**Firefighting drone with extinguisher launcher**

**Who needs it, and why**
- Fire brigades must reach fires on upper floors, roofs and slopes before a ladder or hose can.
- They want an electric multirotor that carries a launcher of dry-powder canisters and fires them forwards.

**Volume**
- 60 aircraft a year.

**Payload to fit**
- The launcher is bought, certified and may not be altered. Loaded, the mount must carry 27 kg.
- It has six tubes and is 924 mm long, 222 mm wide and about 190 mm high. It reaches 562 mm ahead of its mount's middle.
- Its mount is a block 118 mm wide and 52 mm long, with its top 132 mm above the middle of the tubes. Each side has four M6 threads, 28 mm apart lengthwise, in two rows 11 and 25 mm below the top.

**Targets**
- Take-off mass: 75 kg at most.
- Full thrust: at least 1.7 times the weight, for gusts and recoil.
- Loaded hover: 6 minutes, with 20 % charge left.
- Loss of one motor or one battery: still lands under control.
- Ready to fly: 2.6 m at most over the rotor tips.
- Stowed with the launcher on: within 1.1 x 0.9 x 0.9 m. Batteries may be out.
- Landing fully loaded on hard ground at 1 m/s, with 0.5 m/s of drift: no damage.
- Launcher at least 100 mm off the ground.

**Use**
- Rain, hose spray and powder dust.
- One person makes it ready with pocket hand tools and changes batteries with none.
- A stop on the aircraft and one by radio, both independent of the flight controller.

**Maker**
- A small-series aircraft firm with sheet, machining, printing and assembly shops, and suppliers of castings, forgings, mouldings, extrusions, composites, rubber, motors and electronics.

---

## What the brief asks in numbers

I design for 62 kg at take-off, which is 608 N. A quarter of that is 152 N. A landing at 1 m/s on stiff legs gives about 10 g, an estimate that drop tests must confirm. That is 62 x 98.1 / 4 = 1.5 kN a leg.

## Decisions

**1. Eight rotors on four arms.** Each arm carries one motor facing up and one facing down, with 844 mm propellers.
- Four single rotors of this size give 4 x 190 = 760 N, only 1.25 times the weight.
- Eight in a flat ring need a radius of about 1,170 mm to clear each other by 50 mm, so they span 3.2 m.
- The stacked pairs give 190 N above and 120 N below in the wake: 4 x 310 = 1,240 N, or 2.0 times the weight.
- If an upper motor stops, the lower one leaves its wake and should give nearly 190 N against the 152 N needed. That takes about 7 x 152 / 190 = 5.6 N m, above its rated 5 N m, so the pilot must land at once.

**2. Motors 750 mm from the middle.** Neighbours stand 1,061 mm apart, so their discs leave a gap of 217 mm. The launcher's tubes are 214 mm wide together and lie in that gap, so the downwash largely passes them by. At 700 mm the gap would be 146 mm and the outer tubes would lie partly under the discs. The span is 1,500 + 844 = 2,344 mm.

**3. Direct drive.**

| | Needed | Available |
|---|---|---|
| Torque in hover | 4 N m | 5 N m rated |
| Torque at full thrust | 7 N m | 7 N m peak |
| Speed at full thrust | 4,100 rpm | about 5,000 rpm unloaded |
| Controller current | 80 A | 120 A |

A gearbox would add wear and mass for speed we don't need. The stator, magnets and windings are a bought kit; we turn the base, bell and shaft. Two 6001 bearings carry the shaft. The low one is held both ways, because upper rotors pull on the motor and lower ones push.

**4. Folding blades.** A 75 g blade with its mass about 180 mm out pulls 0.075 x 0.18 x 429² = 2.5 kN at full speed. Each turns on a 6 mm shoulder bolt held at both ends, between a 7075 hub and cap. Held at one end only, the bolt would bend as a cantilever.

**5. Arms that fold inside a screwed sleeve.** At full thrust the fold sees 310 N x 0.376 m = 117 N m.
- A bare hinge would put this on a 28 mm pin as a couple of about 4 kN.
- Here a 6 mm pin only guides. An M45 x 1.5 sleeve draws the two butt faces together with about 1.5 kN at 10 N m, and wraps the joint to carry the bending. That pull keeps the faces shut up to 1.5 kN x 21.5 mm = 32 N m at most, and a hover already puts 152 N x 0.376 m = 57 N m there. The sleeve's thread and cone must therefore be checked for fatigue and wear, or the pull raised, before release.
- By hand, 10 N m on the 49 mm sleeve would take about 410 N at its rim. Its 45 mm tail therefore has four notches, 5 mm wide and 2 mm deep, for a pocket hook spanner: 120 mm from the axis, 10 N m takes only 83 N. A 2 mm key turns the locking screw.
- The arm is a 32 x 28 mm carbon tube. Where it leaves the hinge it sees 310 x 324 / 1,331 = 75 MPa.
- The arms fold by 135 degrees and lie round the body like a pinwheel. Left loose, they would swing. The kit has four hook-and-loop straps, 16 mm wide and 400 mm long. Before the next arm is folded, a strap ties the upper lamp cap to the neck of the neighbouring root, which draws the arm against its folded stop.

**6. Roots between two plates.** Each arm ends in a cast A356 root between two 3 mm plates. The 191 N m at its screws becomes 191 / 0.044 = 4.3 kN in each plate, or 1.1 kN a screw. The lower plate also stands on the legs, so it is 7075; the upper is 6061.

**7. Two batteries, stacked.** Two 12-cell packs of 22 Ah work in parallel at 44.4 V.
- Side by side they are 380 mm wide, and the struts leave less than 370 mm. Stacked, they fit a box 208 mm wide.
- A loaded hover draws 8 x 34 = 272 A, close to the steady 300 A of one pack's inlet.
- Each pack slides onto a blind-mate inlet behind a latched door.

**8. Launcher under the box, on two cross tubes.** Box and launcher clamp to the same tubes, so their landing load goes to the struts and not through the body. If the tees held the tubes loosely, a 10 g landing would bend them with 134 N m each on average: 134,000 / 464 = 290 MPa. Aluminium 6061 of that 20 x 16 mm size yields at 276 MPa, so the tubes are carbon, whose bending strength the supplier must state. The launcher's lower screws drop into hooks, which carry it while the upper ones go in.

**9. Skids with foam and a hard stop.** Foam sleeves touch first. Just 1 mm later a keel under each strut meets the ground. Without it, 1.5 kN on foam 133 mm beyond a strut would bend the skid with 200 N m, or 430 MPa.

**10. Wires and stop.** Power leads run inside root, hinge and tube, with a wave of slack in the root for folding. At the hinge they bend round a 10 mm knuckle. Each controller has its own 80 A fuse. A button in the tail, or a relay in the radio, opens both packs' enable loops and switches everything off.

## Making 60 a year

- **Laser and brake:** plates, battery box and payload bracket. No tooling.
- **Investment casting:** arm roots and brace tees, hollow or angled shapes that would waste most of a billet. Seats are cut afterwards.
- **Extrusion, then boring:** motor clamps, 480 a year of one section.
- **Milling and turning:** seats, hubs, tube clamps, hinge halves, sleeves and motor parts.
- **Nylon powder printing:** shell, cover, skid tees, lamp caps and battery dock. Moulds would not pay at this volume.
- **Bought:** blades, cut and drilled carbon tubes, motor kits, controllers, packs, connectors, electronics and launcher.

## Assembly and service

1. Build the gear: bracket, clamps, cross tubes, tees, struts and skids, bonded and riveted.
2. Rivet the box with its inlets and bolt it to the cross tubes.
3. Build the body from lower plate, shell, roots and upper plate. Screw it to the legs through holes in the upper plate.
4. Bond the hinges and arm tubes. Fit each motor pod on its dowel, drawing the leads through, then its lamp cap and propeller.
5. Fit the distribution board through the hatch, screw on the lugs, then fit the avionics tray and cover.
6. Hang the launcher, slide in the packs, then rivet on the door with its hinges and latches.

A pod comes off as a unit once its leads are freed at the board and the flight controller. The tray lifts out to bare the board.

## Check against the brief

| Target | Verdict |
|---|---|
| Payload 27 kg | Loaded launcher is 26.4 kg; mount to be proof-tested |
| Mass 75 kg | Met by estimate: 62 kg. The drawn pieces add up to nearer 65 kg without cables; to be weighed |
| Thrust 1.7 x weight | To be tested: 2.0 by calculation, or 1.9 at 65 kg, but it takes the motors' whole peak torque |
| Hover 6 min | 44 Ah x 0.8 / 272 A = 7.8 min, or 7.2 min at the 292 A of 65 kg; to be flown |
| One motor or battery lost | To be tested: thrust suffices, but one motor then runs above its rated torque, which its supplier must allow for the time of a landing, and at 65 kg one pack's inlet carries 292 A or more against its steady 300 A |
| Span 2.6 m | Met: 2.34 m |
| Stowed size | Met: about 0.94 x 0.76 x 0.81 m, within 1.1 x 0.9 x 0.9 m |
| Landing | To be drop-tested. On slippery ground the splay bends each strut below its tee with 1.5 kN x 118 mm = 177 N m, or 380 MPa. Sideways drift of 0.5 m/s, if stopped as sharply, adds 0.75 kN x 362 mm = 272 N m, or 970 MPa in all, so stronger struts or a lower brace must be worked out first |
| Launcher clearance 100 mm | Met: about 130 mm |
| Rain, spray and dust | To be tested |
| Folding with pocket tools | Met by calculation: a 2 mm key, and a hook spanner pulled with 83 N; one person folding and strapping alone is to be tried |
| Battery change without tools | Met: two latches |
| Two stops | To be tested: by the circuit, both work without the flight controller |

**Weak spots**
- The packs must come out before folding, and each folded arm must be held by hand until its strap is closed.
- The launcher is fixed, so the pilot aims with the whole aircraft.
- The battery box is slotted for air and relies on the packs' own sealing. Spray could short open ones, so packs and mated inlets are bought sealed to IP65.
- At full thrust each inlet carries 320 A, above its steady 300 A, so full thrust is for seconds only. While both packs work, the flight controller is set to limit each inlet to 300 A after 10 s. One pack left alone would be asked for 640 A: pack and inlet are bought to bear that for 1 s, and within that time the flight controller is set to cut it to 500 A and begin to land. A limit of 300 A could then drop the aircraft, as a hover at 65 kg takes 272 x (65 / 62)^1.5 = 292 A, and more as the pack runs down. The inlet bears 500 A for only 10 s, so one with a higher steady rating must be chosen.

design.py (build123d, millimetres) builds the pieces and their assembly, and ends with product, the parts list, where each made piece names the folder of its shop programs. Its other words: bodies: what moves as one, the first standing still; joins: how the copies of a body hold; joints: a tree, each at 0 in the pose drawn; stops: copies that meet at the end of a range; cables: drawn only; order: each copy with the way it comes from, and how far; show: about six seconds of the product at work; yearly: how many are made in a year; spec: the ratings, loads, sizes and flows of such a product; drives: what moves each axis; tools: tool points with their payload; balances: it walks, flies, swims or balances. Part 1 of 4:

FILE: design.py
"""Coaxial eight-rotor firefighting drone. The nose points to -x, port is -y."""
import math

from build123d import *


# ---- Threads: pitch, clearance hole, socket head (diameter, key), button head (diameter, height, key)
PITCH = {3: 0.5, 4: 0.7, 5: 0.8, 6: 1, 8: 1.25}
CLEAR = {3: 3.4, 4: 4.5, 5: 5.5, 6: 6.6, 8: 9}
CAP_HEAD = {3: (5.5, 2.5), 4: (7, 3), 5: (8.5, 4), 6: (10, 5), 8: (13, 6)}
BUTTON_HEAD = {3: (5.7, 1.65, 2), 4: (7.6, 2.2, 2.5), 5: (9.5, 2.75, 3), 8: (14, 4.4, 5)}
RIVET_D, RIVET_HOLE = 3.2, 3.3
SINK_D, SINK_DROP = 6, 0.3  # a countersunk rivet's head, and how far it lies under a round face's crown
LEAD = 0.5  # lead-in chamfer of bores and spigots
BOND = 0.2  # play of a bonded tube seat, on the diameter

# ---- Airframe
MOTOR_R = 750
ARM_Z = 628
ARM_ANGLES = (225, 315, 45, 135)  # port bow, port aft, starboard aft, starboard bow
TUBE_D, TUBE_BORE = 32, 28

# ---- Arm root: rows are (x, width, height, corner radius)
ROOT_IN, ROOT_W, ROOT_H = 112, 70, 44
ROOT_NECK, ROOT_END, ROOT_COVE = 315, 357, 2
ROOT_ROWS = [(165, ROOT_W, ROOT_H, 2), (182, ROOT_W, ROOT_H, 3), (200, 69, ROOT_H, 5), (220, 64, 43, 8), (240, 54, 40, 11),
             (260, 43, 36, 13), (280, 35, 34, 15), (298, 33, 33, 15.5), (ROOT_NECK, 33, 33, 15.5)]
ROOT_ROOM = [(ROOT_IN, 52, 38, 5), (200, 52, 37, 6), (220, 52, 36, 7), (240, 47, 33, 9), (260, 36, 29, 10), (280, 27, 26, 11),
             (298, 22, 22, 10.5), (ROOT_END, 21, 21, 10)]
ROOT_SCREWS = [(x, y) for x in (120, 145) for y in (-30.5, 30.5)]
ROOT_TAP_DEPTH, ROOT_SCREW_FIT = 12, 5.2  # the screws bear in close holes of both plates, and need no friction
ROOT_DRAIN_X, ROOT_DRAIN_D = 173, 8

# ---- Folding joint, about the split plane
SPLIT_R = 374
FOLD = 135
PIN_Y, PIN_D, PIN_L, PIN_SEAT, PIN_SPOT_D = 13, 6, 28, 5.98, 8
EAR_R, KNUCKLE_R, KNUCKLE_BLEND = 7, 10, 5.5  # the leads wrap round the tongue's knuckle, which keeps them on three diameters
FORK_GAP, SLOT_DEPTH, TONGUE_W, CHEEK_Y, CHEEK_DEPTH = 16.1, 13.5, 14, 1.5, 10.5
BUSH_D, BUSH_L, BUSH_FLANGE_D, BUSH_FLANGE_T = 8, 8, 12, 1
PILOT_D, FORK_BORE, FORK_MOUTH, TONGUE_BORE, TONGUE_MOUTH, TONGUE_BORE_Y = 43, 20, 23, 16, 17.5, -6
LOCK_THREAD, LOCK_PITCH, LOCK_TRAVEL = 45, 1.5, 57  # M45 x 1.5
LOCK_FROM, LOCK_TO, RELIEF_W, RELIEF_D = -22, -12, 3.15, 45.4
CONE_Z, CONE_ANGLE = 9, 30  # the tongue's collar, on which the sleeve's lip draws
FORK_D, FORK_BACK, FORK_FLOOR = 38, ROOT_NECK - SPLIT_R, ROOT_END - SPLIT_R
TONGUE_D, TONGUE_END, TONGUE_FLOOR, TONGUE_TAPER = 37, 52, 14, 3
SLEEVE_D, SLEEVE_TAIL_D, SLEEVE_FROM, SLEEVE_STEP, SLEEVE_TO = 49, 45, -27, 13.5, 22
SLEEVE_BORE, SLEEVE_LIP, SLEEVE_SCREW_Z = 43.1, 37.2, 18
SLEEVE_RING_Z, SLEEVE_RING_W, SLEEVE_RING_D = 10, 2, 47
SLEEVE_NOTCH, SLEEVE_NOTCH_ANGLES = (5, 2, 6), (45, 135, 225, 315)  # width, depth and length, in the tail, for a hook spanner
ORING_BORE, ORING_CORD, ORING_Z, ORING_GROOVE = 42, 2, -24.5, 2.65  # greased and squeezed 15 %, it seals the thread and drags in the last two turns only
FORK_RIVET_R, TONGUE_RIVET_R, TIP_RIVET_R = 330, 410, 652  # rivets clock and back up the bonded seats

# ---- Arm tip
TIP_R, TIP_T, TIP_W, TIP_CORNER = 692, 12, 42, 15
STUB_H = 46  # each motor's stub above or below the arm
SOCKET_D, SOCKET_L, SOCKET_FLOOR, SOCKET_FLANGE_L = 38, 60, 14, 12
SOCKET_PILOT, SOCKET_PILOT_L, SOCKET_BORE = 25, 2, 22
SOCKET_SCREWS = [(x, y) for x in (-11.3, 11.3) for y in (-11.3, 11.3)]
SOCKET_TAP_DEPTH = 10.5
CHANNEL_W, CHANNEL_DEPTH = 14, 9.5  # cable way to both controllers
STUB_D, STUB_L, STUB_FLOOR, STUB_SINK, STUB_HOLE = 31.96, 105, 10, 1.5, 8
STUB_SCREWS = [(x, y) for x in (-5, 5) for y in (-10.5, 10.5)]
DOWEL_D, DOWEL_L, DOWEL_SEAT, DOWEL_HOLE, DOWEL_DEPTH = 3, 16, 2.98, 3.1, 5.5  # three dowels in the tip plate hold each thrust axis upright within 0.4 deg
SOCKET_DOWEL_Y, POD_DOWEL_Y, POD_DOWEL_Z = 16.5, 13, 15

# ---- Motor pod: x along the stub, z toward the propeller, origin where the two axes cross
CLAMP_D, CLAMP_FROM, CLAMP_TO = 40, TIP_R + TIP_T - MOTOR_R, 30
FLANGE_T, CLAMP_WAIST = 4, 34
LUG_W, LUG_Z, LUG_FROM, LUG_TO, SLIT_W = 14, -35, -37, 24, 2
PINCH_X, PINCH_Z = (-30, -7, 16), -27
BAND_X, BAND_W, BAND_Z = -19, 1.5, 6  # a cross slit parts the clamp into two bands
WEEP_X, WEEP_D = (-6, 12), 2
SEAT_Z, SEAT_H, SEAT_W, SEAT_FROM, SEAT_TO, SEAT_CORNER = 22, 22, 52, -75, 47, 4
SEAT_STEP_X, SEAT_STEP_H, SEAT_RAMP = -55, 7, 5
RIB_GROOVES, RIB_GROOVE = (-71, -65, -59), (3, 1.5)
NOTCH_X, NOTCH_D, NOTCH_DEPTH, NOTCH_H = (-25, 22), 16, 3, 5
SEAT_WALL, POCKET_W, POCKET_R = 3, 38, 5.5
SEAT_SCREWS = [(x, y) for x in (-38, 11) for y in (-23, 23)]
SEAT_TAP_DEPTH = 7.5
ESC_H, GAP_PAD, GAP_PAD_X = 16, (60, 18, 4), 8  # the pad leads the heat into the seat and holds the controller down
PHASE_X, PHASE_PLUG, PHASE_PLAY = -31, (8, 24), (0.2, 1)  # the motor's plug, glued in the base, reaches through the seat into the controller
PHASE_PINS, PHASE_PIN = [(0, y) for y in (-7.5, 0, 7.5)], (5, 10)
LAMP_CAP_D, LAMP_CAP_L, LAMP_RIM_D, LAMP_RIM_Z, LAMP_NOSE_D, LAMP_NOSE_Z = 36, 41, 40, 20, 28, 32
LAMP_D, LAMP_LUG_W, LAMP_LUG_Y, LAMP_SCREW_Y = 14, 16, 30, 24.5
LAMP_BOSS_D, LAMP_BOSSES = 7, [(x, y) for x in (-18.5, 18.5) for y in (-5, 5)]

# ---- Motor: z from the top of the seat
MOTOR_D = 98
BASE_FOOT_D, BASE_FOOT_H, BASE_DISC_Z, BASE_CONE_D, BASE_RIM_Z = 52, 3, 8, 76, 6
BASE_SHOULDER_D, BASE_HUB_D, BASE_H = 53, 47.95, 41
BASE_PILOT_D, BASE_PILOT_L, SEAT_PILOT_D, SEAT_PILOT_DEPTH = 32.95, 1.2, 33, 1.5
BASE_PCD, BASE_TAP_DEPTH = 40, 9.5
BASE_SLOTS, BASE_SLOT_R, BASE_SLOT_L, BASE_SLOT_W = 24, 42.5, 10, 6
BEARING_BORE, BEARING_D, BEARING_W, BEARING_SHOULDER = 12, 28, 8, 24  # 6001-2RS, clearance C3
BEARING_SEAT, JOURNAL_D = 28.01, 12.005  # H7 and k5: only the turning rings are tight
BEARING_Z = (8, BASE_H - BEARING_W)  # the low bearing lies between a shoulder and a circlip; the top one floats on a wave spring
CIRCLIP_T, CIRCLIP_B, CIRCLIP_GAP, CIRCLIP_GROOVE, CIRCLIP_SLOT = 1.2, 2.9, 5.4, 29.4, 1.3  # DIN 472
SPRING_D, SPRING_BORE, SPRING_T, SPRING_H = 27.6, 23, 0.3, 1.4  # 3.4 high when free, it presses with 40 N
SPACER_D, SPACER_BORE, SPACER_L = 16, 12.1, BEARING_Z[1] - BEARING_Z[0] - BEARING_W
SHAFT_FOOT, END_WASHER_T = BEARING_Z[0] + 0.5, 2  # the shaft ends short, so that its screw clamps the inner rings
STATOR_D, STATOR_BORE, STATOR_Z, STATOR_H, SLOTS, TOOTH_W = 86, 48, 15, 25, 36, 2.6
COIL_IN, COIL_OUT, COIL_END = 28.5, 41, 5
RING_D, RING_BORE, RING_Z, RING_H, MAGNETS = 94.95, 87, 14, 27, 40
BELL_Z, BELL_TOP, BELL_BORE, BELL_ROOF, BELL_EDGE = BASE_DISC_Z + 1, 53, 95, 3, 3
BELL_SEAM_Z, BELL_SEAM_W, BELL_SEAM_D = 46, 0.9, 97
BELL_BOSS_D, BELL_BOSS_Z, BELL_NOSE_D, BELL_SHOULDER = 50, BASE_H + 1, 16, 92  # boss and skirt clear the base when a lower rotor's thrust has taken up all play
BELL_SHIELD_D, BELL_SHIELD_Z = BEARING_D - 1, BASE_H + 0.5  # the narrow gap under this step keeps spray off the top bearing
BELL_VENTS, BELL_VENT_R, BELL_VENT_L, VENT_W, VENT_DEPTH = 12, 44.5, 14, 4, BELL_ROOF + 0.5
SHAFT_HEAD_D, SHAFT_HEAD_H, SHAFT_PRESS_D, SHAFT_PILOT_D, SHAFT_PILOT_L, SHAFT_TAP_DEPTH = 18, 2, 12.03, 9.97, 5, 12

# ---- Folding propeller: z from the top of the bell
PIVOT_R, HUB_W, HUB_T, HUB_CAP_T = 37, 20, 12, 8
POST_R, POST_D, MID_POST_D, MID_HOLE_D, HUB_PILOT_D, HUB_PILOT_L = 20, 9, 11, 5, 10, 6
SCALLOP_X, SCALLOP_R, SCALLOP_DEPTH = 10.5, 7, 2.5
BOLT_D, BOLT_L, BOLT_THREAD_L, BOLT_HEAD_D, BOLT_HEAD_H, BOLT_SEAT_D = 6, 20, 9.5, 10, 4.5, 11  # ISO 7379
BOLT_SPIGOT, BOLT_HOLE, BOLT_LEAD = 2, 6.1, 0.4  # the shoulder enters the hub, and keeps the blade's pull off the thread's neck
WASHER_T, WAVE_GAP = 1.6, 0.7
EYE_D, EYE_T, EYE_DRAFT = 20, 10.8, 0.25
HUB_GAP = EYE_T + 2 * WASHER_T + WAVE_GAP
SHANK_L, RAMP_X, FAIRING_L, FAIRING_END = 10, 15, 56, 3
BLADE_LAND, CAMBER = 0.9, 0.06
AEROFOIL = [(0, 0, 0), (0.12, 0.6, 1.6), (0.55, 1.9, 1.05), (1, 0, 0)]  # control points: along the chord, camber, thickness
BLADE_LEAD, BLADE_LAG = 101.5, 94.5  # swing until the shoulder meets the hub
# (distance from the pivot, chord, thickness, pitch angle)
BLADE_ROWS = [(13, 76, 4, 7), (24, 85, 5.2, 8), (48, 92, 6, 9), (85, 94, 6, 9.5), (130, 87, 5.8, 9), (190, 73, 5.2, 8.5),
              (260, 55, 4.2, 7.5), (330, 38, 3, 6.5), (370, 29, 2.2, 6), (385, 24, 1.6, 6)]

# ---- Body: one quarter of each outline, from the tail round to the side
PLAN = [(172, 53), (84, 141), (58, 143), (36, 127)]
PLAN_SHOULDER = [(158, 45), (76, 127), (54, 131), (33, 124)]
PLAN_CROWN = [(98, 34), (56, 76), (42, 82), (26, 78)]
PLAN_BLENDS = (10, 12, 12, 30)
PLATE_T, PLATE_INSET = 3, 2.9
LOWER_Z, UPPER_Z = ARM_Z - ROOT_H / 2 - PLATE_T, ARM_Z + ROOT_H / 2
SHELL_T, SHELL_Z, SEAM_Z, EAVE_Z, SHOULDER_Z, CROWN_Z = 2.5, 601, 657, 660, 670, 688
SHELL_LUGS = [(x, y) for x in (-162, 162) for y in (-41, 41)]
GASKET_T, GASKET_W, GASKET_SQUEEZE = 3, 5, 1  # bears on the deck and the shell's wall; a bead of silicone seals each root in the shell
COVER_SCREWS = [(-140, 0), (140, 0), (0, -108), (0, 108)]
COVER_BOSS_D, COVER_WELL_D, COVER_BOSS_FLOOR, COVER_WASHER_T, CLINCH_HOLE = 14, 9.6, 4, 0.8, 5.4
GROMMET_X, GROMMET_D, GROMMET_BORE = 142, 14, 10
FEED_X, FEED_Y = -89, (-32, -12, 12, 32)  # the packs' leads rise through the floor here: plus and minus of the lower pack, then of the upper
FLOOR_GROMMETS = [(GROMMET_X, 0), *((FEED_X, y) for y in FEED_Y)]
FLOOR_PORTS, FLOOR_PORT = [(-141, 0), (0, -67), (0, 67), (127, -46), (127, 46)], (22, 12)  # for other payloads' leads, and blanked
DRAINS, DRAIN = [(x, y) for x in (-25, 25) for y in (-85, 85)], (10, 5)
HATCH, TRAY, TRAY_SCREWS = (136, 136), (150, 168), [(x, y) for x in (-50, 50) for y in (-77, 77)]  # boards and plugs are reached here
DECK_X, DECK_Y = 58, 38  # leads pass the tray in grommets, potted with silicone
DECK_GROMMETS = [(-DECK_X, 0), (DECK_X, 0), (0, -DECK_Y), (0, DECK_Y)]
CAMERA_Z, CAMERA_W, CAMERA_H, CAMERA_L, CAMERA_BOSS, CAMERA_SCREW_Y = 621, 62, 30, 21, 7, 21
BUTTON_D = 16  # power and stop button in the tail

# ---- Electronics
BOARD_W, BOARD_CORNER, BOARD_T, POST_H = 128, 7, 3.2, 10
BOARD_Z = LOWER_Z + PLATE_T + POST_H
BOARD_POSTS = [(x, y) for x in (-57, 57) for y in (-43, 43)]
FEED_TERMINALS = list(zip((-36, -20, -20, -36), FEED_Y))
MOTOR_TERMINAL_X, MOTOR_TERMINAL_Y, LUG_TURN = ((18, 39), (6, 51)), 56, 35  # plus and minus of an arm's upper and lower motor
FEED_TERMINAL, MOTOR_TERMINAL, TERMINAL_PRESS = (8, 11, 15, 10), (5, 7, 10, 5), 0.1  # thread, plated hole, collar, height; the knurled shank's oversize
FEED_LUG, MOTOR_LUG = (8.4, 14, 2, 27, 9, 13), (5.3, 9.5, 1.7, 18.25, 5.5, 8)  # hole, palm's width and thickness, reach, barrel's diameter and length
AUX_Y, AUX_PITCH, AUX_H = 29, 5, 10  # two XT30 outlets for the regulators
SIGNAL_X, SIGNAL_H = 54, 6  # a row of keyed sockets
SIGNAL_Y = {"upper pack": -29, "button": -14, "controller": 0, "radio": 14, "lower pack": 29}
DAMPERS, DAMPER_H = [(x, y) for x in (-36, 36) for y in (-16, 16)], 8
DAMPER_STUD, DAMPER_HOLE = 6, 3.5
CONTROLLER = (60, 44, 18)
REGULATOR, RADIO, RECEIVER = (46, 28, 12), (50, 36, 12), (40, 40, 11)
EAR = 5  # from a module's case to its screws
REGULATOR_AT, RADIO_AT, RECEIVER_AT = [(0, -66), (0, 66)], (94, 0), (-96, 0)
PATCHES, PATCH = [(-135, 25), (135, -25)], (28, 28, 8)  # two satellite aerials give the heading, so no compass lies near the currents
STRIP = (12, 36, 1)  # a radio aerial in each waist of the shell, clear of the metal
CLIP_X, CLIP_Z, CLIP = 125, (30, 150), (14, 14, 5)  # hold the launcher's lead on the starboard wall
ROOF_CLIP_X, ROOF_CLIP_Y = (-50, 70), 41  # hold the packs' data leads on the roof

# ---- Landing gear
LEG_X, LEG_Y, SPLAY = 62, 125.5, 18
LEG_D, LEG_BORE = 20, 16
LEG_SOCKET_D, LEG_SOCKET_L, LEG_SOCKET_FLOOR, LEG_SCREW_Y, LEG_TAP_DEPTH = 26, 44, 15, 2, 19
STRUT_L, CROSS_L, CROSS_Z = 590, 366, 379
SKID_X, SKID_L, FOAM_D, FOAM_BORE, FOAM_L = 10, 540, 33, 19, 170
TEE_D, BRACE_BELOW, BRACE_ABOVE, BRACE_BRANCH, SKID_TEE_W, SKID_TEE_H = 26, 14, 28, 52, 28, 40
BRACE_BLEND = 1  # the casting's fillet between sleeve and branch
BRACE_RIVETS, BRANCH_RIVET, SOCKET_RIVET, SKID_RIVET = (-4, 18), 38, 32, 28
BRACE_RIVET_SIDE = 270  # on the strut's neutral axis, so that its holes cut no loaded fibre
GLUE_HOLES, GLUE_HOLE_D, SKID_KEEL = [(x, z) for x in (-4, 4) for z in (2, 15)], 2, (5, 15.5)
SADDLE_T, SADDLE_W, SADDLE_H, SADDLE_LUG, SADDLE_BOLT, SADDLE_SLIT, SADDLE_BLEND = 12, 40, 14, 19, 15, 1.5, 1.6
SADDLE_Y, HANGER_Y, BOLT_HEAD_SEAT = 80, 55, 7.5
SPLAY_COS, SPLAY_TAN = math.cos(math.radians(SPLAY)), math.tan(math.radians(SPLAY))
SKID_Z = FOAM_D / 2
LEG_L = (LOWER_Z - SKID_Z) / SPLAY_COS
SKID_Y, CROSS_Y = LEG_Y + (LOWER_Z - SKID_Z) * SPLAY_TAN, LEG_Y + (LOWER_Z - CROSS_Z) * SPLAY_TAN

# ---- Battery box: origin under the middle of its floor
BOX_X, BOX_Z, BOX_L, BOX_W, BOX_H = 2, CROSS_Z + SADDLE_H, 310, 208, 180
SHEET_T, SHEET_R, BOX_FLANGE, RIVET_EDGE = 1.5, 1.5, 18, 7
INNER_W = BOX_W - 2 * SHEET_T
VENTS = [(-121 + 27 * k, z) for k in range(9) for z in (48.5, 129.5)]
VENT = (9, 41)
FLOOR_SLOTS, FLOOR_SLOT = (-102, -2, 98), (18, 132)
FLANGE_RIVETS, FLANGE_RIVET_Y = (-120, -62, 58, 120), BOX_W / 2 - BOX_FLANGE + RIVET_EDGE
ROOF_SLOT_X, ROOF_SLOT, TRIM = -127, (24, 96), 1.5  # way of the packs' leads, edged with rubber
PANEL_H, PANEL_RIVETS, PANEL_TONGUE = 170.6, (-70, 70), (171, 176.6)  # the tongue fills the room between the walls' flanges
PANEL_WINDOWS = [[(-58, -13), (58, -13), (58, 13), (-58, 13)],
                 *([(-40, s * 33), (40, s * 33), (68, s * 67), (-68, s * 67)] for s in (-1, 1)),
                 *([(s * 72, -44), (s * 88, -60), (s * 88, 60), (s * 72, 44)] for s in (-1, 1))]
RUN_FROM, RUN_TO = -117, 153  # rails, shelf and liners reach the door
RUN_X, RUN_L = (RUN_FROM + RUN_TO) / 2, RUN_TO - RUN_FROM
SHELF_Z, SHELF_RIVETS = 94, (-94, -16, 62)
RAIL_W, RAIL_T, RAIL_RAMP = 10, 6, 30  # the ramp lifts a pack over the rivets' tails
BATTERY, BATTERY_HANDLE, BATTERY_NOSE = (235, 190, 77), 34, 5
PACK_Z = (SHEET_T + RAIL_T, SHELF_Z)
LINER, LINER_RAMP, LINER_Z = (260, 14, 7), 25, 12  # hard strips that guide each pack at its sides and top with 0.5 of play
LINER_BED = (LINER[0] - LINER_RAMP, 11, 1)  # a bed of elastic polyurethane glue, on which the nylon grows and shrinks along the sheet
DOCK, DOCK_T, DOCK_H, DOCK_SCREWS = (188, 160), 2.5, 8, [(y, z) for y in (-88, 88) for z in (-74, 74)]
INLET, INLET_Y, INLET_FOOT, INLET_SCREW_Z = (24, 52, 26), sum(FEED_Y[2:]) / 2, (3, 20, 44), 18  # each pack slides onto its inlet, off its middle
SHROUD, SHROUD_T, SHROUD_KEY, SHROUD_PLAY = (14, 44, 20), 2, 6, 0.3
INLET_PINS = [*((y - INLET_Y, 0, 8) for y in FEED_Y[2:]), *((0, z, 1.5) for z in (-4.5, -1.5, 1.5, 4.5))]  # y, z, diameter: two poles, CAN pair, enable loop
PACK_X = SHEET_T - BOX_L / 2 + DOCK_H + INLET[0]
DOOR_TAB_Z, DOOR_TAB_L, LATCH_TAB_W, DOOR_LIP_W, DOOR_LIP_L, DOOR_RELIEF = (45, 131), 15, 18, 130, 12, 2
PAD = (10, 70, 60)  # holds a pack on its inlet
LATCH_X, LATCH_W, LATCH_PIVOT_H, LATCH_RIVETS = 126, 16, 4, (-19, -9)
LATCH_OPEN, DOOR_OPEN = 80, 219
HINGE_L, HINGE_W, HINGE_T, HINGE_KNUCKLE, HINGE_PIN, HINGE_HOLES = 40, 40, 1.1, 4.6, 2.4, (11.3, 12)  # butt hinge 40 x 40 round the corner
HINGE_X = BOX_L / 2 + SHEET_T + HINGE_KNUCKLE / 2

# ---- Payload bracket and launcher
BRACKET_L, BRACKET_W, BRACKET_T, BRACKET_R = 170, 127, 4, 5
BRACKET_Z = CROSS_Z - SADDLE_H
BRACKET_WINDOW, CHEEK_W, CHEEK_H, CHEEK_RELIEF = (110, 30), 52, 45, 4
MOUNT_W, MOUNT_LEAD, MOUNT_X, MOUNT_LOCK_Z, MOUNT_HOOK_Z = 118, 3, (-14, 14), -21, -35  # four M6 a side into the supplier's mount
MOUNT_SCREWS = [(x, z) for z in (MOUNT_HOOK_Z, MOUNT_LOCK_Z) for x in MOUNT_X]
HOOK_RUN, HOOK_DROP = 11, 2  # the lower screws drop into hooks, which carry the launcher while the upper ones go in
LAUNCHER_Z, LAUNCHER_FRONT, LAUNCHER_REAR, LAUNCHER_END = 223, -562, 305, 362
LAUNCHER_TUBES = [(y, z) for z in (40, -40) for y in (-75, 0, 75)]
LAUNCHER_D, LAUNCHER_BORE, LAUNCHER_RIM_D, LAUNCHER_RIM_L = 64, 60, 68, 12
LAUNCHER_BANDS, LAUNCHER_BAND_W, LAUNCHER_COLLAR, LAUNCHER_EAR = (-40, 58), 16, 12, (97, 80)
LAUNCHER_MOUTH_L = 260

ON_Z = (Align.CENTER, Align.CENTER, Align.MIN)
UNDER_Z = (Align.CENTER, Align.CENTER, Align.MAX)


# ---- Sketches that several pieces share
def outline(points, plane=Plane.XY):
    with BuildSketch(plane) as sketch:
        with BuildLine():
            Polyline(*points, close=True)
        make_face()
    return sketch.sketch


def half_section(points):
    """Half of a round piece, from (diameter, z) corners, to be revolved about Z."""
    return outline([(d / 2, z) for d, z in points], Plane.XZ)


def plan(quarter, z=0.0, inset=0.0):
    """The body's outline at height z, from one quarter of it."""
    half = quarter + [(-x, y) for x, y in reversed(quarter)]
    with BuildSketch(Plane.XY.offset(z)) as sketch:
        Polygon(*half, *[(-x, -y) for x, y in half], align=None)
        for corner, radius in zip(quarter, PLAN_BLENDS):
            fillet(sketch.vertices().filter_by(lambda v: math.dist((abs(v.X), abs(v.Y)), corner) < 0.01), radius)
        if inset:
            offset(amount=-inset)
    return sketch.sketch


def rounded_section(x, width, height, corner):
    with BuildSketch(Plane.YZ.offset(x)) as sketch:
        RectangleRounded(width, height, corner)
    return sketch.sketch


def bent_strip(points, plane, t=SHEET_T, r=SHEET_R):
    """Section of sheet bent through right angles; points are its outside corners, counter-clockwise."""
    ways = [(Vector(b) - Vector(a)).normalized() for a, b in zip(points, points[1:])]
    inward = [Vector(-w.Y, w.X) * t for w in ways]
    inner = [Vector(p) + n for p, n in zip(points, [inward[0], *(a + b for a, b in zip(inward, inward[1:])), inward[-1]])]
    with BuildSketch(plane) as sketch:
        with BuildLine():
            FilletPolyline(*points, radius=r + t)
            FilletPolyline(*inner, radius=r)
            Line(points[0], inner[0])
            Line(points[-1], inner[-1])
        make_face()
    return sketch.sketch


def round_points(points, angles):
    """Points turned about Z by each of the angles."""
    return [tuple(Vector(p).rotate(Axis.Z, a))[:2] for a in angles for p in points]


def across_y(x, z):
    """A place whose Z runs across the piece, along Y."""
    return Location((x, 0, z), (90, 0, 0))


BASE_SCREWS = round_points([(BASE_PCD / 2, 0)], (45, 135, 225, 315))
PLATE_ROOT_SCREWS = round_points(ROOT_SCREWS, ARM_ANGLES)
LEG_SCREWS = [(x * LEG_X, y * (LEG_Y + LEG_SCREW_Y)) for y in (-1, 1) for x in (-1, 1)]
ARM_SIDES = [(round(x), round(y)) for x, y in round_points([(math.sqrt(2), 0)], ARM_ANGLES)]
MOTOR_TERMINALS = [(sx * x, sy * MOTOR_TERMINAL_Y) for sx, sy in ARM_SIDES for pair in MOTOR_TERMINAL_X for x in pair]
REGULATOR_SCREWS = [(x + s * (REGULATOR[0] / 2 + EAR), y) for x, y in REGULATOR_AT for s in (-1, 1)]
RADIO_SCREWS = [(x, y + s * (size[0] / 2 + EAR)) for (x, y), size in ((RADIO_AT, RADIO), (RECEIVER_AT, RECEIVER)) for s in (-1, 1)]
SADDLE_BOLTS_X = [x * LEG_X + s * SADDLE_BOLT for x in (-1, 1) for s in (-1, 1)]


# ---- Body
def make_lower_plate():
    with BuildPart() as plate:
        extrude(plan(PLAN, inset=PLATE_INSET), PLATE_T)
        with Locations(*PLATE_ROOT_SCREWS):
            Hole(ROOT_SCREW_FIT / 2)
        with Locations(*LEG_SCREWS):
            Hole(CLEAR[8] / 2)
        with Locations(*SHELL_LUGS, *BOARD_POSTS):
            Hole(CLEAR[3] / 2)
        with Locations(*FLOOR_GROMMETS):
            Hole(GROMMET_D / 2)
        with BuildSketch():
            with Locations(*FLOOR_PORTS):
                SlotOverall(*FLOOR_PORT)
            with Locations(*DRAINS):
                SlotOverall(*DRAIN)
        extrude(amount=PLATE_T, mode=Mode.SUBTRACT)
    return plate.part


def make_upper_plate():
    with BuildPart() as plate:
        extrude(plan(PLAN, inset=PLATE_INSET), PLATE_T)
        with Locations(*PLATE_ROOT_SCREWS):
            Hole(ROOT_SCREW_FIT / 2)
        with Locations(*LEG_SCREWS):  # the leg screws and their key pass here
            Hole((CAP_HEAD[8][0] + 1) / 2)
        with Locations(*COVER_SCREWS):
            Hole(CLINCH_HOLE / 2)
        with Locations(*TRAY_SCREWS, *RADIO_SCREWS):
            Hole(3 / 2)
        with BuildSketch():
            RectangleRounded(*HATCH, 12)
        extrude(amount=PLATE_T, mode=Mode.SUBTRACT)
    return plate.part


def make_avionics_tray():
    """Shuts the hatch, and lifts out with the flight controller and the regulators on it."""
    with BuildPart() as tray:
        with BuildSketch():
            RectangleRounded(*TRAY, 8)
        extrude(amount=PLATE_T)
        with Locations(*TRAY_SCREWS):
            Hole(CLEAR[3] / 2)
        with Locations(*DAMPERS, *REGULATOR_SCREWS):
            Hole(3 / 2)
        with Locations(*DECK_GROMMETS):
            Hole(GROMMET_D / 2)
    return tray.part


def make_shell():
    """The red wall round both plates; z = 0 is its lower edge."""
    nose, camera_z, floor = PLAN[0][0], CAMERA_Z - SHELL_Z, LOWER_Z + PLATE_T - SHELL_Z
    with BuildPart() as shell:
        extrude(plan(PLAN), SEAM_Z - SHELL_Z)
        with BuildSketch(Plane.YZ.offset(-nose)):
            with Locations((0, camera_z)):
                RectangleRounded(CAMERA_W + 12, CAMERA_H + 8, 10)
        with BuildSketch(Plane.YZ.offset(-nose - CAMERA_BOSS)):
            with Locations((0, camera_z)):
                RectangleRounded(CAMERA_W + 1, CAMERA_H + 1, 8)
        loft()
        extrude(plan(PLAN, inset=SHELL_T), SEAM_Z - SHELL_Z, mode=Mode.SUBTRACT)
        for x, y in SHELL_LUGS:
            with Locations((math.copysign(nose - 9, x), y, floor)):
                Box(14, 11, 9, align=ON_Z)
            with Locations((x, y, floor)):
                Cylinder(4 / 2, 9, align=ON_Z, mode=Mode.SUBTRACT)  # heat-set insert M3
        for angle in ARM_ANGLES:
            with BuildSketch(Plane.YZ.rotated((0, 0, angle))):
                with Locations((0, ARM_Z - SHELL_Z)):
                    RectangleRounded(ROOT_W + 0.6, ROOT_H + 0.6, 2)
            extrude(amount=nose, mode=Mode.SUBTRACT)
        with BuildSketch(Plane.YZ.offset(-nose)):
            with Locations((0, camera_z)):
                Circle(6)  # camera lead
                with Locations((-CAMERA_SCREW_Y, 0), (CAMERA_SCREW_Y, 0)):
                    Circle(CLEAR[3] / 2)
        extrude(amount=CAMERA_BOSS, both=True, mode=Mode.SUBTRACT)
        with BuildSketch(Plane.YZ.offset(nose)):
            with Locations((0, ARM_Z - SHELL_Z)):
                Circle((BUTTON_D + 0.2) / 2)
        extrude(amount=-SHELL_T, mode=Mode.SUBTRACT)
    return shell.part


def make_cover():
    """The faceted lid; z = 0 is the top of the upper plate."""
    deck = UPPER_Z + PLATE_T
    seam, eave, shoulder, crown = (z - deck for z in (SEAM_Z, EAVE_Z, SHOULDER_Z, CROWN_Z))
    lip, room = GASKET_T - GASKET_SQUEEZE, PLATE_INSET + 3
    with BuildPart() as cover:
        loft([plan(PLAN, seam), plan(PLAN, eave), plan(PLAN_SHOULDER, shoulder), plan(PLAN_CROWN, crown)], ruled=True)
        extrude(plan(PLAN, lip, PLATE_INSET), seam - lip)
        hollow = loft([plan(PLAN, 0, room), plan(PLAN, eave - 1, room), plan(PLAN_SHOULDER, shoulder - SHELL_T, 1.5),
                       plan(PLAN_CROWN, crown - SHELL_T, 0.5)], ruled=True, mode=Mode.PRIVATE)
        with BuildPart(mode=Mode.SUBTRACT):
            add(hollow)
            with Locations(*COVER_SCREWS):
                Cylinder(COVER_BOSS_D / 2, crown, align=ON_Z, mode=Mode.SUBTRACT)
        with Locations(*COVER_SCREWS):
            Cylinder(COVER_BOSS_D / 2, seam, align=ON_Z)
        with Locations(*[(x, y, crown) for x, y in COVER_SCREWS]):
            CounterBoreHole(CLEAR[4] / 2, COVER_WELL_D / 2, crown - COVER_BOSS_FLOOR)
    return cover.part


def make_gasket():
    with BuildPart() as gasket:
        extrude(plan(PLAN, inset=SHELL_T), GASKET_T)
        extrude(plan(PLAN, inset=PLATE_INSET + GASKET_W), GASKET_T, mode=Mode.SUBTRACT)
    return gasket.part


def make_distribution_board():
    with BuildPart() as board:
        with BuildSketch() as sketch:
            Rectangle(BOARD_W, BOARD_W)
            chamfer(sketch.vertices(), BOARD_CORNER)
            with Locations(*BOARD_POSTS):
                Circle(3.2 / 2, mode=Mode.SUBTRACT)
            for places, (_, hole, _, _) in ((FEED_TERMINALS, FEED_TERMINAL), (MOTOR_TERMINALS, MOTOR_TERMINAL)):
                with Locations(*places):
                    Circle(hole / 2, mode=Mode.SUBTRACT)
        extrude(amount=BOARD_T)
    return board.part


# ---- Arms
def root_room():
    return loft([rounded_section(*row) for row in ROOT_ROOM], ruled=True, mode=Mode.PRIVATE)


def root_casting(spigot_d=TUBE_D, hollow=True):
    """The root as it is cast; x is measured from the aircraft's axis."""
    with BuildPart() as root:
        extrude(rounded_section(*ROOT_ROWS[0]), ROOT_IN - ROOT_ROWS[0][0])
        loft([rounded_section(*row) for row in ROOT_ROWS])
        with BuildSketch(Plane.YZ.offset(ROOT_NECK)):
            Circle(spigot_d / 2)
        extrude(amount=ROOT_END - ROOT_NECK)
        if hollow:
            add(root_room(), mode=Mode.SUBTRACT)
    return root.part


def make_arm_root():
    with BuildPart() as root:
        add(root_casting())
        with BuildSketch():  # the spigot runs out into the neck in a cove
            with Locations((ROOT_NECK - ROOT_COVE, TUBE_D / 2)):
                RectangleRounded(10, 10, ROOT_COVE, align=Align.MIN)
        revolve(axis=Axis.X, mode=Mode.SUBTRACT)
        chamfer(root.faces().sort_by(Axis.X)[-1].outer_wire().edges(), LEAD)
        with Locations(*[Rot(turn, 0, 0) * Pos(x, y, ROOT_H / 2) for turn in (0, 180) for x, y in ROOT_SCREWS]):
            Hole(5 / 2, ROOT_TAP_DEPTH)
        with Locations((ROOT_DRAIN_X, 0, 0)):
            Cylinder(ROOT_DRAIN_D / 2, ROOT_H, align=UNDER_Z, mode=Mode.SUBTRACT)
        with Locations(across_y(FORK_RIVET_R, 0)):
            Hole(RIVET_HOLE / 2)
    return root.part


def knuckle_section(side, radius):
    """What is left of a hinge half, seen along its pin; side is -1 for the fork and 1 for the tongue."""
    mitre = math.radians(90 - FOLD / 2)
    on_mitre = [(PIN_Y + s * math.sin(mitre), side * s * math.cos(mitre)) for s in (radius, 32)]
    foot = (PIN_Y - radius, 0)
    with BuildSketch(Plane.YZ) as sketch:
        with BuildLine():
            ThreePointArc(foot, (PIN_Y, -side * radius), on_mitre[0])
            Polyline(*on_mitre, (on_mitre[1][0], side * 70), (-24, side * 70), (-24, 0), foot)
        make_face()
        fillet([sketch.vertices().sort_by_distance(p)[0] for p in (foot, on_mitre[0])], KNUCKLE_BLEND)
    return sketch.sketch


def groove_section(d, z, width):
    return half_section([(d, z), (d + 10, z), (d + 10, z + width), (d, z + width)])


def rivet_holes(z, d):
    """Two countersunk holes across a bonded seat of outside diameter d."""
    sink = SINK_D + 2 * SINK_DROP
    for angle in (0, 180):
        with Locations(Rot(0, 0, angle) * across_y(0, z) * Pos(0, 0, d / 2)):
            CounterSinkHole(RIVET_HOLE / 2, sink / 2, d / 2, 90)


SEAT_BORE = TUBE_D + BOND
FORK_NOSE, TONGUE_NOSE = EAR_R + 1, -KNUCKLE_R - 1
FORK_OUTSIDE = [(PILOT_D, FORK_NOSE), (PILOT_D, LOCK_TO + 1), (LOCK_THREAD, LOCK_TO), (LOCK_THREAD, SLEEVE_FROM), (FORK_D, SLEEVE_FROM), (FORK_D, FORK_BACK + LEAD),
                (FORK_D - 2 * LEAD, FORK_BACK)]
FORK_SEAT = [(SEAT_BORE + 2 * LEAD, FORK_BACK), (SEAT_BORE, FORK_BACK + LEAD), (SEAT_BORE, FORK_FLOOR), (FORK_BORE + 2, FORK_FLOOR), (FORK_BORE, FORK_FLOOR + 1)]
FORK_WAY = [(FORK_MOUTH, FORK_NOSE), (FORK_MOUTH, 0), (FORK_BORE, -3)]
ORING_SEAT = (ORING_BORE, ORING_Z - ORING_GROOVE / 2, ORING_GROOVE)  # diameter, from, width


def make_hinge_fork():
    with BuildPart() as fork:
        revolve(half_section(FORK_OUTSIDE + FORK_SEAT + FORK_WAY[::-1]), Axis.Z)
        revolve(groove_section(*ORING_SEAT), Axis.Z, mode=Mode.SUBTRACT)
        extrude(knuckle_section(-1, EAR_R), 25, both=True, mode=Mode.INTERSECT)
        with Locations((0, 15, -SLOT_DEPTH)):
            Box(FORK_GAP, 30, 30, align=ON_Z, mode=Mode.SUBTRACT)
        with Locations(Location((-PIN_L / 2, PIN_Y, 0), (0, -90, 0))):
            CounterSinkHole(PIN_SEAT / 2, PIN_D / 2 + LEAD, PILOT_D, 90)
            Cylinder(PIN_SPOT_D / 2, 10, align=ON_Z, mode=Mode.SUBTRACT)
        rivet_holes(FORK_RIVET_R - SPLIT_R, FORK_D)
    return fork.part


def on_cone(d):
    return d, CONE_Z + (PILOT_D - d) / 2 / math.tan(math.radians(CONE_ANGLE))


TONGUE_OUTSIDE = [(TONGUE_D - TONGUE_TAPER, TONGUE_END), (TONGUE_D, TONGUE_END - TONGUE_TAPER), on_cone(TONGUE_D), on_cone(PILOT_D), (PILOT_D, TONGUE_NOSE)]
TONGUE_SEAT = [(SEAT_BORE + LEAD, TONGUE_END), (SEAT_BORE, TONGUE_END - LEAD), (SEAT_BORE, TONGUE_FLOOR)]


def cheek_section(side):
    """The room beside the tongue in which one ear of the fork turns."""
    with BuildSketch() as sketch:
        with Locations((side * (TONGUE_W / 2 + 12), CHEEK_Y + 12)):
            RectangleRounded(24, 24, 3.2)
    return sketch.sketch


def tongue_section():
    """All that stands out from the tongue's butt face."""
    with BuildSketch() as sketch:
        with Locations((0, PIN_Y)):
            Rectangle(TONGUE_W, 2 * KNUCKLE_R)
    return sketch.sketch


def make_hinge_tongue():
    with BuildPart() as tongue:
        revolve(half_section([*TONGUE_OUTSIDE, (0, TONGUE_NOSE), (0, TONGUE_FLOOR), *TONGUE_SEAT[::-1]]), Axis.Z)
        extrude(knuckle_section(1, KNUCKLE_R), 25, both=True, mode=Mode.INTERSECT)
        with BuildSketch():
            Circle(PILOT_D)
            add(tongue_section(), mode=Mode.SUBTRACT)
        extrude(amount=TONGUE_NOSE, mode=Mode.SUBTRACT)
        for side in (-1, 1):
            extrude(cheek_section(side), CHEEK_DEPTH, mode=Mode.SUBTRACT)
        with Locations(Location((0, TONGUE_BORE_Y, 0), (180, 0, 0))):
            CounterSinkHole(TONGUE_BORE / 2, TONGUE_MOUTH / 2, TONGUE_FLOOR + 1, 118)
        with Locations(Location((0, PIN_Y, 0), (0, 90, 0))):
            Hole(BUSH_D / 2)
        rivet_holes(TONGUE_RIVET_R - SPLIT_R, TONGUE_D)
    return tongue.part


SLEEVE_OUTSIDE = [(SLEEVE_D - 2 * LEAD, SLEEVE_FROM), (SLEEVE_D, SLEEVE_FROM + LEAD), (SLEEVE_D, SLEEVE_STEP), (SLEEVE_TAIL_D, SLEEVE_STEP + 2),
                  (SLEEVE_TAIL_D, SLEEVE_TO - 1), (SLEEVE_TAIL_D - 2, SLEEVE_TO)]
SLEEVE_MOUTH = [(RELIEF_D + 2 * LEAD, SLEEVE_FROM), (RELIEF_D, SLEEVE_FROM + 1.4), (RELIEF_D, LOCK_FROM)]
SLEEVE_THREAD = [(LOCK_THREAD, LOCK_FROM), (LOCK_THREAD, LOCK_TO), (RELIEF_D, LOCK_TO), (RELIEF_D, LOCK_TO + RELIEF_W)]
SLEEVE_TAIL = [(SLEEVE_BORE, LOCK_TO + RELIEF_W), on_cone(SLEEVE_BORE), on_cone(SLEEVE_LIP), (SLEEVE_LIP, SLEEVE_TO)]
SLEEVE_SCREW = Location((-TONGUE_D / 2, 0, SLEEVE_SCREW_Z), (0, -90, 0))  # on top, with its tip on the tongue


def make_lock_sleeve():
    """A union nut: screwed onto the fork, its cone draws the tongue's collar in and presses the butt faces together, with 1.5 kN at 10 N m."""
    with BuildPart() as sleeve:
        revolve(half_section(SLEEVE_OUTSIDE + (SLEEVE_MOUTH + SLEEVE_THREAD + SLEEVE_TAIL)[::-1]), Axis.Z)
        revolve(groove_section(SLEEVE_RING_D, SLEEVE_RING_Z, SLEEVE_RING_W), Axis.Z, mode=Mode.SUBTRACT)
        with Locations(SLEEVE_SCREW):
            Cylinder(4 / 2, 12, mode=Mode.SUBTRACT)
        width, depth, length = SLEEVE_NOTCH
        with Locations(*[Rot(0, 0, angle) * Pos(SLEEVE_TAIL_D / 2 - depth, 0, SLEEVE_TO - length) for angle in SLEEVE_NOTCH_ANGLES]):
            Box(10, width, 10, align=(Align.MIN, Align.CENTER, Align.MIN), mode=Mode.SUBTRACT)
    return sleeve.part


SOCKET_OUTSIDE = [(SOCKET_D - 2 * LEAD, -SOCKET_L), (SOCKET_D, LEAD - SOCKET_L), (SOCKET_D, -SOCKET_FLANGE_L - 2), (TIP_W, -SOCKET_FLANGE_L), (TIP_W, 0),
                  (SOCKET_PILOT - 0.04, 0), (SOCKET_PILOT - 0.04, SOCKET_PILOT_L - 0.3), (SOCKET_PILOT - 0.64, SOCKET_PILOT_L)]
SOCKET_INSIDE = [(SEAT_BORE + 2 * LEAD, -SOCKET_L), (SEAT_BORE, LEAD - SOCKET_L), (SEAT_BORE, -SOCKET_FLOOR), (SOCKET_BORE, -SOCKET_FLOOR),
                 (SOCKET_BORE, SOCKET_PILOT_L)]


def make_tip_socket():
    with BuildPart() as socket:
        revolve(half_section(SOCKET_OUTSIDE + SOCKET_INSIDE[::-1]), Axis.Z)
        with Locations(*SOCKET_SCREWS):
            Hole(4 / 2, SOCKET_TAP_DEPTH)
        with Locations((0, SOCKET_DOWEL_Y)):
            Hole(DOWEL_HOLE / 2, DOWEL_DEPTH)
        rivet_holes(TIP_RIVET_R - TIP_R, SOCKET_D)
    return socket.part


def tip_plate_section():
    with BuildSketch() as sketch:
        RectangleRounded(2 * STUB_H + TIP_W, TIP_W, TIP_CORNER)
    return sketch.sketch


TIP_STUB_SCREWS = [(x + s * STUB_H, y) for s in (-1, 1) for x, y in STUB_SCREWS]
TIP_DOWELS = [(0, SOCKET_DOWEL_Y), *((-s * (STUB_H + POD_DOWEL_Z), s * POD_DOWEL_Y) for s in (1, -1))]


def make_tip_plate():
    with BuildPart() as plate:
        extrude(tip_plate_section(), TIP_T)
        Hole(SOCKET_PILOT / 2)
        with Locations((-STUB_H, 0, TIP_T), (STUB_H, 0, TIP_T)):
            CounterBoreHole(STUB_HOLE / 2, TUBE_D / 2, STUB_SINK)
        with Locations((0, 0, TIP_T)):
            Box(2 * STUB_H + TIP_W + 2, CHANNEL_W, CHANNEL_DEPTH, align=UNDER_Z, mode=Mode.SUBTRACT)
        with Locations(*SOCKET_SCREWS, *TIP_STUB_SCREWS):
            Hole(CLEAR[4] / 2)
        with Locations(*TIP_DOWELS):
            Hole(DOWEL_SEAT / 2)
    return plate.part


STUB_OUTSIDE = [(STUB_D - 0.6, 0), (STUB_D, 0.3), (STUB_D, STUB_L - LEAD), (STUB_D - 2 * LEAD, STUB_L)]


def make_motor_stub():
    with BuildPart() as stub:
        revolve(half_section([*STUB_OUTSIDE, (TUBE_BORE, STUB_L), (TUBE_BORE, STUB_FLOOR), (STUB_HOLE, STUB_FLOOR), (STUB_HOLE, 0)]), Axis.Z)
        with Locations(*STUB_SCREWS):
            Cylinder(4 / 2, STUB_FLOOR, align=ON_Z, mode=Mode.SUBTRACT)
    return stub.part


# ---- Motor pods
def clamp_section():
    """The extruded section of the motor clamp, without its bore."""
    with BuildSketch(Plane.YZ.offset(CLAMP_FROM)) as sketch:
        Circle(CLAMP_D / 2)
        with Locations((0, SEAT_Z)):
            Rectangle(SEAT_W, FLANGE_T, align=(Align.CENTER, Align.MAX))
            Rectangle(CLAMP_WAIST, 16, align=(Align.CENTER, Align.MAX))
        with Locations((0, LUG_Z)):
            Rectangle(LUG_W, 20, align=(Align.CENTER, Align.MIN))
        fillet(sketch.vertices().filter_by(lambda v: abs(v.X) < CLAMP_WAIST / 2 + 1), 0.8)
    return sketch.sketch


LUG_STEP_Z, LUG_STEP_R = -CLAMP_D / 2 - 1, 5.5


def lug_steps():
    """The lugs are cut back at both ends."""
    with BuildSketch(Plane.XZ) as sketch:
        with Locations((LUG_FROM - 15, LUG_STEP_Z - 15), (LUG_TO + 15, LUG_STEP_Z - 15)):
            RectangleRounded(30, 30, LUG_STEP_R)
    return sketch.sketch


def make_motor_clamp():
    with BuildPart() as clamp:
        extrude(clamp_section(), CLAMP_TO - CLAMP_FROM)
        with Locations(Rot(0, 90, 0)):
            Hole(TUBE_D / 2)
        chamfer(clamp.edges().filter_by(GeomType.CIRCLE).filter_by(lambda e: abs(e.radius - TUBE_D / 2) < 0.01).sort_by(Axis.X)[0], LEAD)
        extrude(lug_steps(), LUG_W, both=True, mode=Mode.SUBTRACT)
        Box(200, SLIT_W, -LUG_Z, align=UNDER_Z, mode=Mode.SUBTRACT)
        with Locations((BAND_X, 0, BAND_Z)):
            Box(BAND_W, SEAT_W, 50, align=UNDER_Z, mode=Mode.SUBTRACT)
        with Locations(*[across_y(x, 0) for x in WEEP_X]):
            Hole(WEEP_D / 2)
        with Locations(Location((CLAMP_FROM, POD_DOWEL_Y, POD_DOWEL_Z), (0, -90, 0))):
            Hole(DOWEL_HOLE / 2, DOWEL_DEPTH)
        with Locations(*[across_y(x, PINCH_Z) for x in PINCH_X]):
            Cylinder(CLEAR[3] / 2, LUG_W, align=ON_Z, mode=Mode.SUBTRACT)
            Cylinder(3 / 2, LUG_W, align=UNDER_Z, mode=Mode.SUBTRACT)
        with Locations(*SEAT_SCREWS):
            Hole(CLEAR[3] / 2)
    return clamp.part


def seat_section(start, end, width, corner, z=0.0):
    with BuildSketch(Plane.XY.offset(z)) as sketch:
        with Locations(((start + end) / 2, 0)):
            RectangleRounded(end - start, width, corner)
    return sketch.sketch


SEAT_OUTLINE = (SEAT_FROM, SEAT_TO, SEAT_W, SEAT_CORNER)
SEAT_POCKET = (SEAT_FROM + SEAT_WALL, SEAT_TO - SEAT_WALL, POCKET_W, POCKET_R)
SEAT_WELL = (SEAT_FROM + SEAT_WALL, SEAT_STEP_X - SEAT_WALL, POCKET_W, POCKET_R)  # takes the controller's capacitors


NOTCHES = [(x, s * ((SEAT_W + NOTCH_D) / 2 - NOTCH_DEPTH)) for x in NOTCH_X for s in (-1, 1)]


def phase_section(play=0.0):
    with BuildSketch() as sketch:
        with Locations((PHASE_X, 0)):
            SlotOverall(PHASE_PLUG[1] + play, PHASE_PLUG[0] + play, rotation=90)
    return sketch.sketch


def make_motor_seat():
    """Housing and heat sink of the speed controller; z = 0 lies on the clamp."""
    top, foot = SEAT_H + SEAT_STEP_H, SEAT_STEP_X + SEAT_RAMP
    with BuildPart() as seat:
        extrude(seat_section(*SEAT_OUTLINE), top)
        extrude(outline([(SEAT_STEP_X, top), (foot, top - SEAT_RAMP), (foot, SEAT_H), (SEAT_TO, SEAT_H), (SEAT_TO, top)], Plane.XZ), SEAT_W, both=True, mode=Mode.SUBTRACT)
        with Locations(*[(x, 0, top) for x in RIB_GROOVES]):
            Box(RIB_GROOVE[0], SEAT_W, RIB_GROOVE[1], align=UNDER_Z, mode=Mode.SUBTRACT)
        extrude(seat_section(*SEAT_POCKET), SEAT_H - SEAT_WALL, mode=Mode.SUBTRACT)
        extrude(seat_section(*SEAT_WELL), top - SEAT_WALL, mode=Mode.SUBTRACT)
        extrude(phase_section(PHASE_PLAY[1]), top, mode=Mode.SUBTRACT)
        with Locations((0, 0, SEAT_H)):
            Hole(SEAT_PILOT_D / 2, SEAT_PILOT_DEPTH)
        with Locations(*BASE_SCREWS):
            Hole(CLEAR[4] / 2)
        with Locations(*NOTCHES):
            Cylinder(NOTCH_D / 2, NOTCH_H, align=ON_Z, mode=Mode.SUBTRACT)
        with Locations(*SEAT_SCREWS):
            Cylinder(3 / 2, SEAT_TAP_DEPTH, align=ON_Z, mode=Mode.SUBTRACT)
    return seat.part

def make_lamp_cap():
    """Closes the stub and carries its navigation lamp; z = 0 butts on the clamp, the lug points to -y."""
    floor = TIP_R + TIP_T - STUB_SINK + STUB_L - MOTOR_R - CLAMP_TO + 0.5
    with BuildPart() as cap:
        revolve(half_section([(SEAT_BORE, 0), (LAMP_CAP_D, 0), (LAMP_CAP_D, LAMP_RIM_Z - 2), (LAMP_RIM_D, LAMP_RIM_Z), (LAMP_RIM_D, LAMP_NOSE_Z - 2),
                              (LAMP_NOSE_D + 4, LAMP_NOSE_Z), (LAMP_NOSE_D, LAMP_NOSE_Z + 2), (LAMP_NOSE_D, LAMP_CAP_L - 1), (LAMP_NOSE_D - 2, LAMP_CAP_L),
                              (LAMP_NOSE_D - 5, LAMP_CAP_L), (LAMP_NOSE_D - 7, LAMP_CAP_L - 4), (LAMP_D + 0.1, LAMP_CAP_L - 4), (LAMP_D + 0.1, floor),
                              (SEAT_BORE, floor)]), Axis.Z)
        with Locations(*[(x, y, LAMP_RIM_Z + 1) for x, y in LAMP_BOSSES]):
            Cylinder(LAMP_BOSS_D / 2, LAMP_NOSE_Z - LAMP_RIM_Z - 1.5, align=ON_Z)
        Cylinder(SEAT_BORE / 2, floor, align=ON_Z, mode=Mode.SUBTRACT)
        with Locations((0, -LAMP_LUG_Y, LAMP_RIM_Z)):
            Box(LAMP_LUG_W, LAMP_LUG_Y - LAMP_CAP_D / 2, 10, align=(Align.CENTER, Align.MIN, Align.MIN))
        Box(SLIT_W, LAMP_LUG_Y, LAMP_CAP_L, align=(Align.CENTER, Align.MAX, Align.MIN), mode=Mode.SUBTRACT)
        with Locations(Location((0, -LAMP_SCREW_Y, LAMP_RIM_Z + 5), (0, 90, 0))):
            Cylinder(3.2 / 2, LAMP_LUG_W, align=ON_Z, mode=Mode.SUBTRACT)
            Cylinder(2.2 / 2, LAMP_LUG_W, align=UNDER_Z, mode=Mode.SUBTRACT)
    return cap.part


# ---- Motor
BASE_UNDER = [(BASE_PILOT_D - 0.6, -BASE_PILOT_L), (BASE_PILOT_D, 0.3 - BASE_PILOT_L), (BASE_PILOT_D, 0), (BASE_FOOT_D - 2 * LEAD, 0), (BASE_FOOT_D, LEAD),
              (BASE_FOOT_D, BASE_FOOT_H), (BASE_CONE_D, BASE_FOOT_H), (MOTOR_D, BASE_RIM_Z), (MOTOR_D, BASE_DISC_Z)]
BASE_OVER = [(BASE_HUB_D - 2 * LEAD, BASE_H), (BASE_HUB_D, BASE_H - LEAD), (BASE_HUB_D, STATOR_Z), (BASE_SHOULDER_D, STATOR_Z), (BASE_SHOULDER_D, BASE_DISC_Z)]
SPRING_Z, CIRCLIP_Z = BEARING_Z[1] - SPRING_H, BEARING_Z[0] - CIRCLIP_SLOT
BASE_LOW_SEAT = [(BEARING_SEAT + 2 * LEAD, -BASE_PILOT_L), (BEARING_SEAT, LEAD - BASE_PILOT_L), (BEARING_SEAT, BEARING_Z[0] + BEARING_W),
                 (BEARING_SHOULDER, BEARING_Z[0] + BEARING_W)]
BASE_TOP_SEAT = [(BEARING_SEAT + 2 * LEAD, BASE_H), (BEARING_SEAT, BASE_H - LEAD), (BEARING_SEAT, SPRING_Z), (BEARING_SHOULDER, SPRING_Z)]


def make_motor_base():
    with BuildPart() as base:
        revolve(half_section(BASE_UNDER + BASE_OVER[::-1] + BASE_TOP_SEAT + BASE_LOW_SEAT[::-1]), Axis.Z)
        with Locations((0, 0, CIRCLIP_Z)):
            Cylinder(CIRCLIP_GROOVE / 2, CIRCLIP_SLOT, align=ON_Z, mode=Mode.SUBTRACT)
        with BuildSketch():
            with PolarLocations(BASE_SLOT_R, BASE_SLOTS, 180 / BASE_SLOTS):
                SlotOverall(BASE_SLOT_L, BASE_SLOT_W)
            add(phase_section(PHASE_PLAY[0]))
        extrude(amount=BASE_DISC_Z, mode=Mode.SUBTRACT)
        with Locations(*BASE_SCREWS):
            Cylinder(4 / 2, BASE_TAP_DEPTH, align=ON_Z, mode=Mode.SUBTRACT)
    return base.part


RING_TOP = RING_Z + RING_H
BELL_OUTSIDE = [(MOTOR_D - 2 * BELL_EDGE, BELL_TOP), (MOTOR_D, BELL_TOP - BELL_EDGE), (MOTOR_D, BELL_Z)]
BELL_SKIRT = [(BELL_BORE + 0.6, BELL_Z), (BELL_BORE, BELL_Z + 0.3), (BELL_BORE, RING_TOP), (BELL_SHOULDER, RING_TOP), (BELL_SHOULDER, BELL_TOP - BELL_ROOF)]
BELL_BOSS = [(BELL_BOSS_D, BELL_TOP - BELL_ROOF), (BELL_BOSS_D, BELL_BOSS_Z), (BELL_SHIELD_D, BELL_BOSS_Z), (BELL_SHIELD_D, BELL_SHIELD_Z),
             (BELL_NOSE_D, BELL_SHIELD_Z), (BELL_NOSE_D, BASE_H)]
BELL_SEAT = [(BEARING_BORE, BASE_H), (BEARING_BORE, BELL_TOP - SHAFT_HEAD_H), (SHAFT_HEAD_D + 1, BELL_TOP - SHAFT_HEAD_H), (SHAFT_HEAD_D + 1, BELL_TOP)]


def make_motor_bell():
    # With its magnets and shaft in, each bell is balanced in two planes to grade G 6.3 by putty under its roof and at its rim
    with BuildPart() as bell:
        revolve(half_section(BELL_OUTSIDE + BELL_SKIRT + BELL_BOSS + BELL_SEAT), Axis.Z)
        revolve(groove_section(BELL_SEAM_D, BELL_SEAM_Z, BELL_SEAM_W), Axis.Z, mode=Mode.SUBTRACT)
        with BuildSketch(Plane.XY.offset(BELL_TOP)):
            with PolarLocations(BELL_VENT_R, BELL_VENTS):
                SlotOverall(BELL_VENT_L, VENT_W, rotation=90)
        extrude(amount=-VENT_DEPTH, mode=Mode.SUBTRACT)
        with Locations((0, -POST_R), (0, POST_R)):
            Hole(4 / 2)
    return bell.part


SHAFT_STEM = [(JOURNAL_D - 2 * LEAD, SHAFT_FOOT), (JOURNAL_D, SHAFT_FOOT + LEAD), (JOURNAL_D, BASE_H + 0.5), (SHAFT_PRESS_D, BASE_H + 1),
              (SHAFT_PRESS_D, BELL_TOP - SHAFT_HEAD_H), (SHAFT_HEAD_D, BELL_TOP - SHAFT_HEAD_H), (SHAFT_HEAD_D, BELL_TOP - 0.2)]
SHAFT_NOSE = [(SHAFT_PILOT_D - 2 * LEAD, BELL_TOP + SHAFT_PILOT_L), (SHAFT_PILOT_D, BELL_TOP + SHAFT_PILOT_L - LEAD), (SHAFT_PILOT_D, BELL_TOP - 0.2)]


def make_motor_shaft():
    """Its end screw clamps both inner rings, the spacer and the bell against its head."""
    with BuildPart() as shaft:
        revolve(half_section([(0, SHAFT_FOOT), *SHAFT_STEM, *SHAFT_NOSE[::-1], (0, BELL_TOP + SHAFT_PILOT_L)]), Axis.Z)
        with Locations((0, 0, SHAFT_FOOT)):
            Cylinder(5 / 2, SHAFT_TAP_DEPTH, align=ON_Z, mode=Mode.SUBTRACT)
    return shaft.part


SPACER_INSIDE = [(SPACER_BORE + 2 * LEAD, SPACER_L), (SPACER_BORE, SPACER_L - LEAD), (SPACER_BORE, 0)]


def make_bearing_spacer():
    """Takes the end screw's force past the balls."""
    with BuildPart() as spacer:
        revolve(half_section([(SPACER_D, 0), (SPACER_D, SPACER_L), *SPACER_INSIDE]), Axis.Z)
    return spacer.part


# ---- Propeller
def hub_section(scalloped=False):
    with BuildSketch() as sketch:
        SlotCenterToCenter(2 * PIVOT_R, HUB_W)
        if scalloped:
            with GridLocations(2 * SCALLOP_X, HUB_W + 2 * (SCALLOP_R - SCALLOP_DEPTH), 2, 2):
                Circle(SCALLOP_R, mode=Mode.SUBTRACT)
    return sketch.sketch


def make_prop_hub():
    with BuildPart() as hub:
        extrude(hub_section(), HUB_T)
        Cylinder(MID_POST_D / 2, HUB_T + HUB_GAP, align=ON_Z)
        with Locations((-POST_R, 0), (POST_R, 0)):
            Cylinder(POST_D / 2, HUB_T + HUB_GAP, align=ON_Z)
            Hole(CLEAR[4] / 2)
        with Locations((-PIVOT_R, 0, HUB_T), (PIVOT_R, 0, HUB_T)):
            CounterBoreHole(5 / 2, BOLT_HOLE / 2, BOLT_SPIGOT)
            CounterSinkHole(BOLT_HOLE / 2, BOLT_HOLE / 2 + BOLT_LEAD, BOLT_SPIGOT, 90)
        Hole(MID_HOLE_D / 2)
        Cylinder(HUB_PILOT_D / 2, HUB_PILOT_L, align=ON_Z, mode=Mode.SUBTRACT)
    return hub.part


BOLT_SEAT_DEPTH = BOLT_SPIGOT + HUB_GAP + HUB_CAP_T - BOLT_L
